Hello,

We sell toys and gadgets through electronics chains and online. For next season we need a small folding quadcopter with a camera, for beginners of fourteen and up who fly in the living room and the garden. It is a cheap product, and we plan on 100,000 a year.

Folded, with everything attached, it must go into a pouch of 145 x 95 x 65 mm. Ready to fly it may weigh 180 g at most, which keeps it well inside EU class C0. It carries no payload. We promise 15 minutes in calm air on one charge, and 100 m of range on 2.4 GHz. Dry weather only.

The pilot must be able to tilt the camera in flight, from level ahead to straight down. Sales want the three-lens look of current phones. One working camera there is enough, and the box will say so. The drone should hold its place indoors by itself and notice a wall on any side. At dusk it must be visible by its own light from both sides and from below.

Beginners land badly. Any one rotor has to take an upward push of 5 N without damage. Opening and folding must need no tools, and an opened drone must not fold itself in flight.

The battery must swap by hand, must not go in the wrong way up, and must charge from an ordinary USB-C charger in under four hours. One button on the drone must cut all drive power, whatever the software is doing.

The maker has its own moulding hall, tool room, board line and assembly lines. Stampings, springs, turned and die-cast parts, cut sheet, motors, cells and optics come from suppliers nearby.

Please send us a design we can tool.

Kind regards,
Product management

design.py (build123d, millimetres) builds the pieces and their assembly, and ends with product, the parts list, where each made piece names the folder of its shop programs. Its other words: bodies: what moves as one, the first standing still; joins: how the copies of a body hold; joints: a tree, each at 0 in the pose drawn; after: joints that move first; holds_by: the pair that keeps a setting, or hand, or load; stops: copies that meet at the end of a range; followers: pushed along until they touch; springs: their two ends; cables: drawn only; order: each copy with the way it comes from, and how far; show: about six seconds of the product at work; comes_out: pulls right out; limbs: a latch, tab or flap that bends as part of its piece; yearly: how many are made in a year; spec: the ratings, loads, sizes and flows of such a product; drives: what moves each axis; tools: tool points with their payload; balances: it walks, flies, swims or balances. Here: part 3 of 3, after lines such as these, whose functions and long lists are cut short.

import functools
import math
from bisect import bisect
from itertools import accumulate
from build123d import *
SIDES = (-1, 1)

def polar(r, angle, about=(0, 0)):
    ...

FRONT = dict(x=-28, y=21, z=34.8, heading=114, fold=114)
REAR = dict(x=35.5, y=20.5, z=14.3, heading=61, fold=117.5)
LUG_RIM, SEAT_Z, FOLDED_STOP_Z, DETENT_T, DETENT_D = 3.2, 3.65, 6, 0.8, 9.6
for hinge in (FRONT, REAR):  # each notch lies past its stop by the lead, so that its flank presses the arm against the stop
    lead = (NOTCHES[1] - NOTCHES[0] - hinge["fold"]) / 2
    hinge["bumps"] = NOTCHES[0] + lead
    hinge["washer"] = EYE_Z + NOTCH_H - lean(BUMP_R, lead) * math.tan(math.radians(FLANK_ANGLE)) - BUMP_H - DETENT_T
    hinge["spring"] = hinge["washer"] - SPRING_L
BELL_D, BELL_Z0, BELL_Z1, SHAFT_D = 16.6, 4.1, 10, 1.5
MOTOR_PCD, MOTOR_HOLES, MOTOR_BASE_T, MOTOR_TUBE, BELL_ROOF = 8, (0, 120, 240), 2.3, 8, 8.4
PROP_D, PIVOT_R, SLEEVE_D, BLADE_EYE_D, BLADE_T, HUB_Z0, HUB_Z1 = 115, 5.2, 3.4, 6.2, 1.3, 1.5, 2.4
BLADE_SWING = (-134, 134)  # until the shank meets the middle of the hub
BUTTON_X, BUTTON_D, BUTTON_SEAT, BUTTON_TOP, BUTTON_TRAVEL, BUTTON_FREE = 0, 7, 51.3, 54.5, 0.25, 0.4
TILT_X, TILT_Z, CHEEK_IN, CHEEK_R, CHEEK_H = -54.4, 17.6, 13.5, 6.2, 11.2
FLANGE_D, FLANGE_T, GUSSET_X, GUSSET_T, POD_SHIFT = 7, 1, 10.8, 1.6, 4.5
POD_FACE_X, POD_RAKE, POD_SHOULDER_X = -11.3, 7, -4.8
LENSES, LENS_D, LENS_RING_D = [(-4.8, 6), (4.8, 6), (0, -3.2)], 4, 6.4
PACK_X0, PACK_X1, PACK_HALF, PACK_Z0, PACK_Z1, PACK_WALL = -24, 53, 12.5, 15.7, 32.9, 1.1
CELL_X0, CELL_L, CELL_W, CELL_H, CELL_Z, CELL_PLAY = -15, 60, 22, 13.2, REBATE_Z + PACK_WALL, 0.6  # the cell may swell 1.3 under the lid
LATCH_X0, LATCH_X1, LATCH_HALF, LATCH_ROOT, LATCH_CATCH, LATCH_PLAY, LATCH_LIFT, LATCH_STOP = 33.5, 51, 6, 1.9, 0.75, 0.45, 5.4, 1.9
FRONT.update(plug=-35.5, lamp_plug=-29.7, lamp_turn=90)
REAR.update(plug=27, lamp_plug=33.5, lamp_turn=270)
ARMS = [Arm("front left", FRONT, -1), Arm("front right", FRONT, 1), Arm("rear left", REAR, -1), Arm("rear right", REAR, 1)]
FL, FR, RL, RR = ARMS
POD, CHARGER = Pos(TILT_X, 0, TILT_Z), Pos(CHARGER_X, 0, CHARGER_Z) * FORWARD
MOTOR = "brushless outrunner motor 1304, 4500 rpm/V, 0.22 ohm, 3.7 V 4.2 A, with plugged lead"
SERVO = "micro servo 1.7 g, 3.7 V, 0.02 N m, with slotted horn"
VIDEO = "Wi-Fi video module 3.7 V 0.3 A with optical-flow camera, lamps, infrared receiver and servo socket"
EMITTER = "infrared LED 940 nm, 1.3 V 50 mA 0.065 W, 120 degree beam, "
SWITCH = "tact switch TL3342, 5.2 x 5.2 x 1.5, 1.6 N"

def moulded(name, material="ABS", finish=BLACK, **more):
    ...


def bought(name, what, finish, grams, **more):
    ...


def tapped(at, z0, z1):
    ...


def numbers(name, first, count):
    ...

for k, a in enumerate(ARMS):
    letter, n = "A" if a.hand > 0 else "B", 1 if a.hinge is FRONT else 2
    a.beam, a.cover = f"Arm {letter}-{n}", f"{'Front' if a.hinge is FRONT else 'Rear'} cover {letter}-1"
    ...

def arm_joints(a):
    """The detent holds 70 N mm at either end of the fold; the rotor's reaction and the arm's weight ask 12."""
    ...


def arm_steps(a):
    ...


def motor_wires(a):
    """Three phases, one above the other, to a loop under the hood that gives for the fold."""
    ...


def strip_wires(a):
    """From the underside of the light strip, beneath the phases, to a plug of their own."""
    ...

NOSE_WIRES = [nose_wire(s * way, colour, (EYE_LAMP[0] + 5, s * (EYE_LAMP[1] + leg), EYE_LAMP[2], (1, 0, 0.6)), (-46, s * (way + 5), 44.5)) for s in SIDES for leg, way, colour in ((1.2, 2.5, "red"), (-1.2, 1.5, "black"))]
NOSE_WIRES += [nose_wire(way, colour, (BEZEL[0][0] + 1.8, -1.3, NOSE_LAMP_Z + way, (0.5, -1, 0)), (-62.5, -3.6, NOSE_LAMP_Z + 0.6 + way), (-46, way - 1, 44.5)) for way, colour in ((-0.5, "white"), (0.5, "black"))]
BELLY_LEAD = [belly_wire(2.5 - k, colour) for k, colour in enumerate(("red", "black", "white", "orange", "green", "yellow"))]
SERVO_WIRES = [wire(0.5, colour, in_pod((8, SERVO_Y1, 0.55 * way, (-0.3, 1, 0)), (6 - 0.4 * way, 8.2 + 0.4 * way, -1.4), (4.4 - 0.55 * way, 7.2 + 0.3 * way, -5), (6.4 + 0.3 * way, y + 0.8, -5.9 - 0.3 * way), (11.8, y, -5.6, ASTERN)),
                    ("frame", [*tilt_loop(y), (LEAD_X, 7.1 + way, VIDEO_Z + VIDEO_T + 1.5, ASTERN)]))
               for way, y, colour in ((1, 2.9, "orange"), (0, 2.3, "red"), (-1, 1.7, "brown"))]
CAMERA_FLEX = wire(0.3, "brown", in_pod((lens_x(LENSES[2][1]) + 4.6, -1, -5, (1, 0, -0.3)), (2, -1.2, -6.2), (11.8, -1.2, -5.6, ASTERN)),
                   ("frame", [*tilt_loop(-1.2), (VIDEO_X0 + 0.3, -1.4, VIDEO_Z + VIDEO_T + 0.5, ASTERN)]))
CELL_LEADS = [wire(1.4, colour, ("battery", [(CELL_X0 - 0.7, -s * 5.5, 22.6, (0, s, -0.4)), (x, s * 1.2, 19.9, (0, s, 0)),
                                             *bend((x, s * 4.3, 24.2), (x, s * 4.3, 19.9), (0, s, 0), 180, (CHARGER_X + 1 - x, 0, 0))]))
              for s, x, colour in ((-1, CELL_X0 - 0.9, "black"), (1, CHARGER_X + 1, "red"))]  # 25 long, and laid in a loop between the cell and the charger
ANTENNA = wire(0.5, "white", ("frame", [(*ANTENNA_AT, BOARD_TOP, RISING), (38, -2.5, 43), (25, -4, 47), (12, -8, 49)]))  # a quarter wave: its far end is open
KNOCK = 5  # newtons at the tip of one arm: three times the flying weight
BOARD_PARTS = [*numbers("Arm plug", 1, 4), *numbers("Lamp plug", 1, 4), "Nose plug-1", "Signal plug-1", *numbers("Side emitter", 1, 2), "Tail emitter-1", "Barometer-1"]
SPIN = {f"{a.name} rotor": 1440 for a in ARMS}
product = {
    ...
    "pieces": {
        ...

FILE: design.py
        **moulded("Receiver cap", "PC"),  # dyed black, and clear to infrared
        **moulded("Battery case"), **moulded("Battery lid"),
        "Battery contact": {"folder": "battery_contact", "material": "brass C260", "finish": "tin"},
        "Barometer foam": {"folder": "barometer_foam", "material": "foam", "finish": "black foam"},
        "Main board": {"folder": "main_board", "material": "FR4", "finish": "blue plastic"},
        "Charger board": {"folder": "charger_board", "material": "FR4", "finish": "green plastic"},
        "Light strip": {"folder": "light_strip", "material": "FR4", "finish": "white plastic"},
        **bought("Motor base", MOTOR, "aluminium", 0.55, threads=[tapped(polar(MOTOR_PCD / 2, angle), 0, MOTOR_BASE_T) for angle in MOTOR_HOLES]),
        **bought("Motor stator", MOTOR, "copper", 3.4), **bought("Motor bearing", MOTOR, "steel", 0.13),
        **bought("Motor bell", MOTOR, "chrome", 3.6, threads=[tapped((0, s * PIVOT_R), BELL_Z1, BELL_ROOF) for s in SIDES]),
        **bought("Servo case", SERVO, "blue plastic", 1.6), **bought("Servo horn", SERVO, "white plastic", 0.1),
        **bought("Front camera", "CMOS camera module 1080 x 720 on a flex lead", "black plastic", 0.3),
        **bought("Video board", VIDEO, "black paint", 2.4), **bought("Down camera", VIDEO, "black plastic", 0.2),
        **bought("Ground lamp", VIDEO, "red plastic", 0.02), **bought("Infrared receiver", VIDEO, "black plastic", 0.1),
        **bought("Infrared emitter", EMITTER + "2 mm dome", "#303048 plastic", 0.03),
        **bought("Side emitter", EMITTER + "3 mm, legs formed 4.5 high", "#303048 plastic", 0.1), **bought("Tail emitter", EMITTER + "3 mm, legs formed 1.6 high", "#303048 plastic", 0.1),
        "Headlight": {"bought": "LED 3", "finish": "clear"},
        **bought("Cell", "lithium polymer pouch cell 3.7 V 2000 mAh 10C, with 20 A protection circuit and thermistor cut-out", "aluminium", 40),
        **bought("Battery socket", "battery connector for two blades, 7 mm pitch, funnelled, 20 A", "black plastic", 1),
        **bought("Charge socket", "USB-C receptacle GCT USB4125, six pins, 5 V 3 A", "steel", 0.6),
        **bought("Arm plug", "Hirose DF65 socket with keyed plug, 3 ways, 4 A a way with 24 AWG", "black plastic", 0.15),
        **bought("Lamp plug", "JST ACH socket with keyed plug, 2 ways, 2 A", "white plastic", 0.05),
        **bought("Nose plug", "JST SUR 0.8 top-entry socket with keyed plug, 6 ways, 0.5 A with 32 AWG", "white plastic", 0.06),
        **bought("Signal plug", "JST SH 1.0 top-entry socket with keyed plug, 6 ways, 1 A", "white plastic", 0.15),
        **bought("Barometer", "pressure sensor BMP280, 2.5 x 2 x 0.95", "steel", 0.01),
        **bought("Switch body", SWITCH, "steel", 0.08), **bought("Switch plunger", SWITCH, "brass", 0.02),
        "Shell screw": {"bought": "TAPPING 1.4x5", "finish": "blackened steel"},
        "Cover screw": {"bought": "TAPPING 1.2x4", "finish": "blackened steel"},
        "Motor screw": {"bought": "ISO7045 M1.6x3", "finish": "blackened steel"},  # bought with a locking patch
        **bought("Blade screw", "wafer head screw M1.6x4, cross recess, with locking patch", "blackened steel", 0.08, threads=[{"male": True, "d": 1.6, "pitch": 0.35, "from": [0, 0, 0], "to": [0, 0, -4]}]),
    },
    "bodies": {
        "frame": ["Middle frame-1"],
        **{f"{a.name} arm": [a.beam, a.cover, a.window, a.strip, a.base, a.coils, *a.bearings, *a.cover_screws, *a.motor_screws] for a in ARMS},
        **{f"{a.name} washer": [a.washer] for a in ARMS},
        **{f"{a.name} bell": [a.bell, a.bridge, *a.blade_screws] for a in ARMS},
        **{f"{a.name} blade {i + 1}": [copy] for a in ARMS for i, copy in enumerate(a.blade_copies)},
        "camera": ["Pod back-1", "Pod front-1", *numbers("Lens", 1, 3), "Front camera-1", "Servo case-1", *numbers("Cover screw", 9, 2)],
        "battery": ["Battery case-1", "Battery lid-1", "Cell-1", "Charger board-1", "Battery socket-1", "Charge socket-1"],
        "button": ["Power button-1", "Switch plunger-1"],  # the button only stands on the plunger, and lifts off it in its free play
    },
    "joins": [
        *[[copy, "Pod front-1", "glue"] for copy in numbers("Lens", 1, 3)], ["Front camera-1", "Pod front-1", "glue"], ["Receiver cap-1", "Belly cover-1", "glue"],
        ["Battery lid-1", "Battery case-1", "weld"],  # ultrasonic; the lid is drawn with its energy director melted away
        ["Cell-1", "Battery case-1", "glue"],  # double-sided tape on the two ledges
        ["Battery socket-1", "Charger board-1", "solder"], ["Charge socket-1", "Charger board-1", "solder"],
        *[[copy, "Main board-1", "solder"] for copy in (*numbers("Battery contact", 1, 2), *BOARD_PARTS, "Switch body-1")],
        ["Barometer foam-1", "Barometer-1", "glue"],  # a frame of adhesive holds it to the board round the sensor, whose port stays open
        *[[copy, "Nose bezel-1", "glue"] for copy in ("Headlight-1", "Headlight-2", "Infrared emitter-1")],
    ],
    "joints": [
        *[joint for a in ARMS for joint in arm_joints(a)],
        {"name": "camera tilt", "type": "hinge", "on": "frame", "moves": "camera", "at": POD.position, "axis": [0, -1, 0], "range": [0, 90]},
        {"name": "battery slide", "type": "slide", "on": "frame", "moves": "battery", "at": [PACK_X1, 0, 25], "axis": [1, 0, 0], "range": [0, 74], "comes_out": True,
         "after": {"latch": LATCH_LIFT}, "holds_by": ["Battery case-1", "Lower shell-1"]},
        {"name": "power", "type": "slide", "on": "frame", "moves": "button", "at": [BUTTON_X, 0, BUTTON_SEAT], "axis": [0, 0, -1], "range": [-BUTTON_FREE, BUTTON_TRAVEL],
         "holds_by": ["Switch plunger-1", "Switch body-1"]},
    ],
    "limbs": [{"name": "latch", "of": "Battery case-1", "box": [[LATCH_X0, -LATCH_HALF - 0.5, PACK_Z0 - 3], [LATCH_X1 + 0.2, LATCH_HALF + 0.5, CELL_Z]],
               "at": [LATCH_X0, 0, PACK_Z0 + PACK_WALL / 2], "axis": [0, -1, 0], "range": [0, LATCH_LIFT]}],
    "stops": [
        *[{"joint": f"{a.name} fold", "at": at, "between": [a.beam, a.shell]} for a in ARMS for at in (0, a.hinge["fold"])],
        *[{"joint": f"{a.name} detent", "at": at, "between": [a.washer, other]} for a in ARMS for at, other in ((0, a.beam), (a.hinge["washer"] - SEAT_Z, a.shell))],
        *[{"joint": f"{a.name} blade {i + 1}", "at": a.hand * at, "between": [copy, a.bridge]} for a in ARMS for i, copy in enumerate(a.blade_copies) for at in BLADE_SWING],
        {"joint": "battery slide", "at": 0, "between": ["Battery case-1", "Lower shell-1"]},
        {"joint": "power", "at": -BUTTON_FREE, "between": ["Power button-1", "Top shell-1"]},
        {"joint": "power", "at": BUTTON_TRAVEL, "between": ["Switch plunger-1", "Switch body-1"]},
    ],
    "followers": [{"joint": f"{a.name} detent", "between": [a.washer, a.beam], "toward": -1} for a in ARMS],
    "springs": [{"copy": a.spring, "from": ["frame", a.point(0, 0, a.hinge["spring"])], "to": [f"{a.name} washer", a.detent.position]} for a in ARMS],
    "drives": [
        *[{"joint": f"{a.name} rotor", "by": [a.coils, a.bell], "rated": 0.005, "peak": 0.0085, "speed": 66000} for a in ARMS],
        {"joint": "camera tilt", "by": ["Servo case-1", "Servo horn-1"], "rated": 0.008, "peak": 0.02, "speed": 60},
    ],
    "tools": [{"on": "Pod front-1", "at": [TILT_X + POD_FACE_X, 0, TILT_Z + LENSES[2][1]], "payload_kg": 0}],
    "balances": True,
    # Rails: CELL, 3.7 V, from the protected cell through the battery socket and the two blade contacts to the main switch, Q25 and Q26. While that is open it feeds only the button's toggle U10, 7 uA.
    #   VBAT, behind that switch, for all else: 5.8 A in hover, 12 A at full thrust, 15 A on a fresh cell, 20 A allowed.
    #   Charging, with the pack pulled out: 5 V, 0.75 A, from the USB-C socket under it through the switching charger on the charger board, which loses 0.2 W.
    #   +3V0 from U6 on the main board, fed by CELL and enabled by the toggle U10, 0.1 A, for the controller, the inertial sensor, the barometer and the radio.
    # Rotors: controllers U1 to U4, each with six MOSFETs (Q1 to Q24; sensorless, no encoder or brake) and a shunt, read through an amplifier (U11 to U14), that limits it to 4 A; plugs J1 to J4, 4 A, three 24 AWG wires each.
    #   With 0.32 ohm in each motor's loop and 0.042 in the pack and the switch, a rotor lifts 0.40 N in hover at 7,900 rpm and 1.9 A. At full throttle it lifts 0.78 N on a fresh cell
    #   (11,000 rpm, 3.5 A), 0.65 N at 3.7 V and 0.60 N at 3.5 V: 1.9, 1.6 and 1.5 times the weight.
    # Arm lights: VBAT and the switched return of Q31 on J5 to J8, 32 AWG. Headlights and front infrared emitter: J9, 32 AWG, a plug of another series than the belly's.
    # Infrared emitters: 40 mA each from VBAT through Q27 to Q30. Those at the sides and the tail stand on the main board.
    # Belly: VBAT, ground, two serial lines, the echo and the servo's pulse on J10, by the coiled lead to the video module with the down camera and the infrared receiver.
    #   The tilt servo's lead and the front camera's flex plug into the video module.
    # Stop: the power button opens the main switch with no program between, which cuts the drives and all else; the handset's stop turns the four bridges off.
    "cables": [*[w for a in ARMS for w in (*motor_wires(a), *strip_wires(a))], *NOSE_WIRES, *BELLY_LEAD, *SERVO_WIRES, CAMERA_FLEX, *CELL_LEADS, ANTENNA],
    "order": [
        {"put": ["Lower shell-1"]},
        {"put": [RL.spring, RR.spring], "from": [0, 0, 1], "travel": 20},
        {"put": [RL.washer, RR.washer], "from": [0, 0, 1], "travel": 20},
        *[step for a in (RL, RR) for step in (arm_steps(a), {"put": [f"@{a.name} arm"], "from": [0, 0, 1], "travel": 25})],
        {"put": ["Middle frame-1"], "from": [0, 0, 1], "travel": 15},
        {"put": [RL.post_screw, RR.post_screw, *numbers("Shell screw", 7, 2)], "from": [0, 0, -1], "travel": 24},
        {"group": "flight controller", "steps": [
            {"put": ["Main board-1"]},
            {"put": BOARD_PARTS, "from": [0, 0, 1], "travel": 8},
            {"put": ["Switch body-1", "Switch plunger-1"], "from": [0, 0, 1], "travel": 8},
            {"put": numbers("Battery contact", 1, 2), "from": [0, 0, -1], "travel": 8},
            {"put": ["Barometer foam-1"], "from": [0, 0, 1], "travel": 8}]},
        {"put": ["@flight controller"], "from": [0, 0, 1], "travel": 22},  # over the belly's lead, which is laid first: its lower plug hangs out through the lower shell's floor
        {"put": numbers("Cover screw", 11, 4), "from": [0, 0, 1], "travel": 15},
        {"group": "nose", "steps": [{"put": ["Nose bezel-1"]}, {"put": ["Headlight-1", "Headlight-2", "Infrared emitter-1"], "from": [1, 0, 0], "travel": 14}]},
        {"put": ["@nose"], "from": [0, 0, 1], "travel": 15},
        {"put": [FL.spring, FR.spring], "from": [0, 0, 1], "travel": 15},
        {"put": [FL.washer, FR.washer], "from": [0, 0, 1], "travel": 15},
        *[step for a in (FL, FR) for step in (arm_steps(a), {"put": [f"@{a.name} arm"], "from": [0, 0, 1], "travel": 15})],
        {"group": "hood", "steps": [{"put": ["Top shell-1"]}, {"put": ["Power button-1"], "from": [0, 0, -1], "travel": 20}]},
        {"put": ["@hood"], "from": [0, 0, 1], "travel": 20},  # after the leads of the arms, the nose and the belly are plugged into the main board
        {"put": [FL.post_screw, FR.post_screw, *numbers("Shell screw", 5, 2)], "from": [0, 0, -1], "travel": 42},
        {"group": "pod back", "steps": [{"put": ["Pod back-1"]}, {"put": ["Servo case-1", "Servo horn-1"], "from": [-1, 0, 0], "travel": 18}]},
        {"group": "pod front", "steps": [
            {"put": ["Pod front-1"]},
            {"put": ["Front camera-1"], "from": [1, 0, 0], "travel": 22},
            {"put": numbers("Lens", 1, 3), "from": [-1, 0, 0], "travel": 12}]},
        {"group": "belly", "steps": [
            {"put": ["Belly cover-1"]},
            {"put": ["Receiver cap-1"], "from": [0, 0, -1], "travel": 8},
            {"put": ["@pod back"], "path": [[POD_SHIFT, 0, 0], [0, 0, 30]]},
            {"put": ["@pod front"], "from": [-1, 0, 0], "travel": 25},
            {"put": numbers("Cover screw", 9, 2), "from": [1, 0, 0], "travel": 60},
            {"put": ["Video board-1", "Down camera-1", "Ground lamp-1", "Ground lamp-2", "Infrared receiver-1"], "from": [0, 0, 1], "travel": 35}]},  # the pod's leads are plugged into it
        {"put": ["@belly"], "from": [0, 0, -1], "travel": 36},  # the coiled lead draws out 60 mm, and is plugged into the video board before the belly goes home
        {"put": numbers("Shell screw", 9, 4), "from": [0, 0, -1], "travel": 15},
        {"group": "charger", "steps": [{"put": ["Charger board-1"]}, {"put": ["Battery socket-1", "Charge socket-1"], "from": [-1, 0, 0], "travel": 8}]},
        {"group": "pack", "steps": [
            {"put": ["Battery case-1"]},
            {"put": ["Cell-1", "@charger"], "from": [0, 0, 1], "travel": 18},  # the cell's leads are soldered to the charger first, outside the case
            {"put": ["Battery lid-1"], "from": [0, 0, 1], "travel": 8}]},
        {"put": ["@pack"], "from": [1, 0, 0], "travel": 80},
        *[step for a in ARMS for step in (
            {"group": f"{a.name} propeller", "steps": [{"put": [a.bridge]}, {"put": a.blade_copies, "from": [0, 0, -1], "travel": 8}]},
            {"put": [f"@{a.name} propeller"], "from": [0, 0, 1], "travel": 10},
            {"put": a.blade_screws, "from": [0, 0, 1], "travel": 10})],
    ],
    "show": [
        {"light": True, "seconds": 0.3},
        {"move": {**SPIN, "camera tilt": 90}, "seconds": 1.6, "steady": True},
        {"move": {**{name: 2 * turn for name, turn in SPIN.items()}, "camera tilt": 0}, "seconds": 1.6, "steady": True},
        {"move": {name: turn for a in ARMS for name, turn in a.blades_folded.items()}, "seconds": 0.7},
        {"move": {f"{a.name} fold": REAR["fold"] for a in (RL, RR)}, "seconds": 1},
        {"move": {f"{a.name} fold": FRONT["fold"] for a in (FL, FR)}, "seconds": 1},
    ],
    "spec": {"grams": 163, "volts": 3.7, "watts": 22, "run_hours": 0.25,
             "loads": [*[{"joint": f"{a.name} fold", "newtons": KNOCK} for a in ARMS],
                       *[{"on": a.beam, "newtons": KNOCK, "way": [0, 0, 1], "at": a.motor.position} for a in (FL, RL)]]},
}
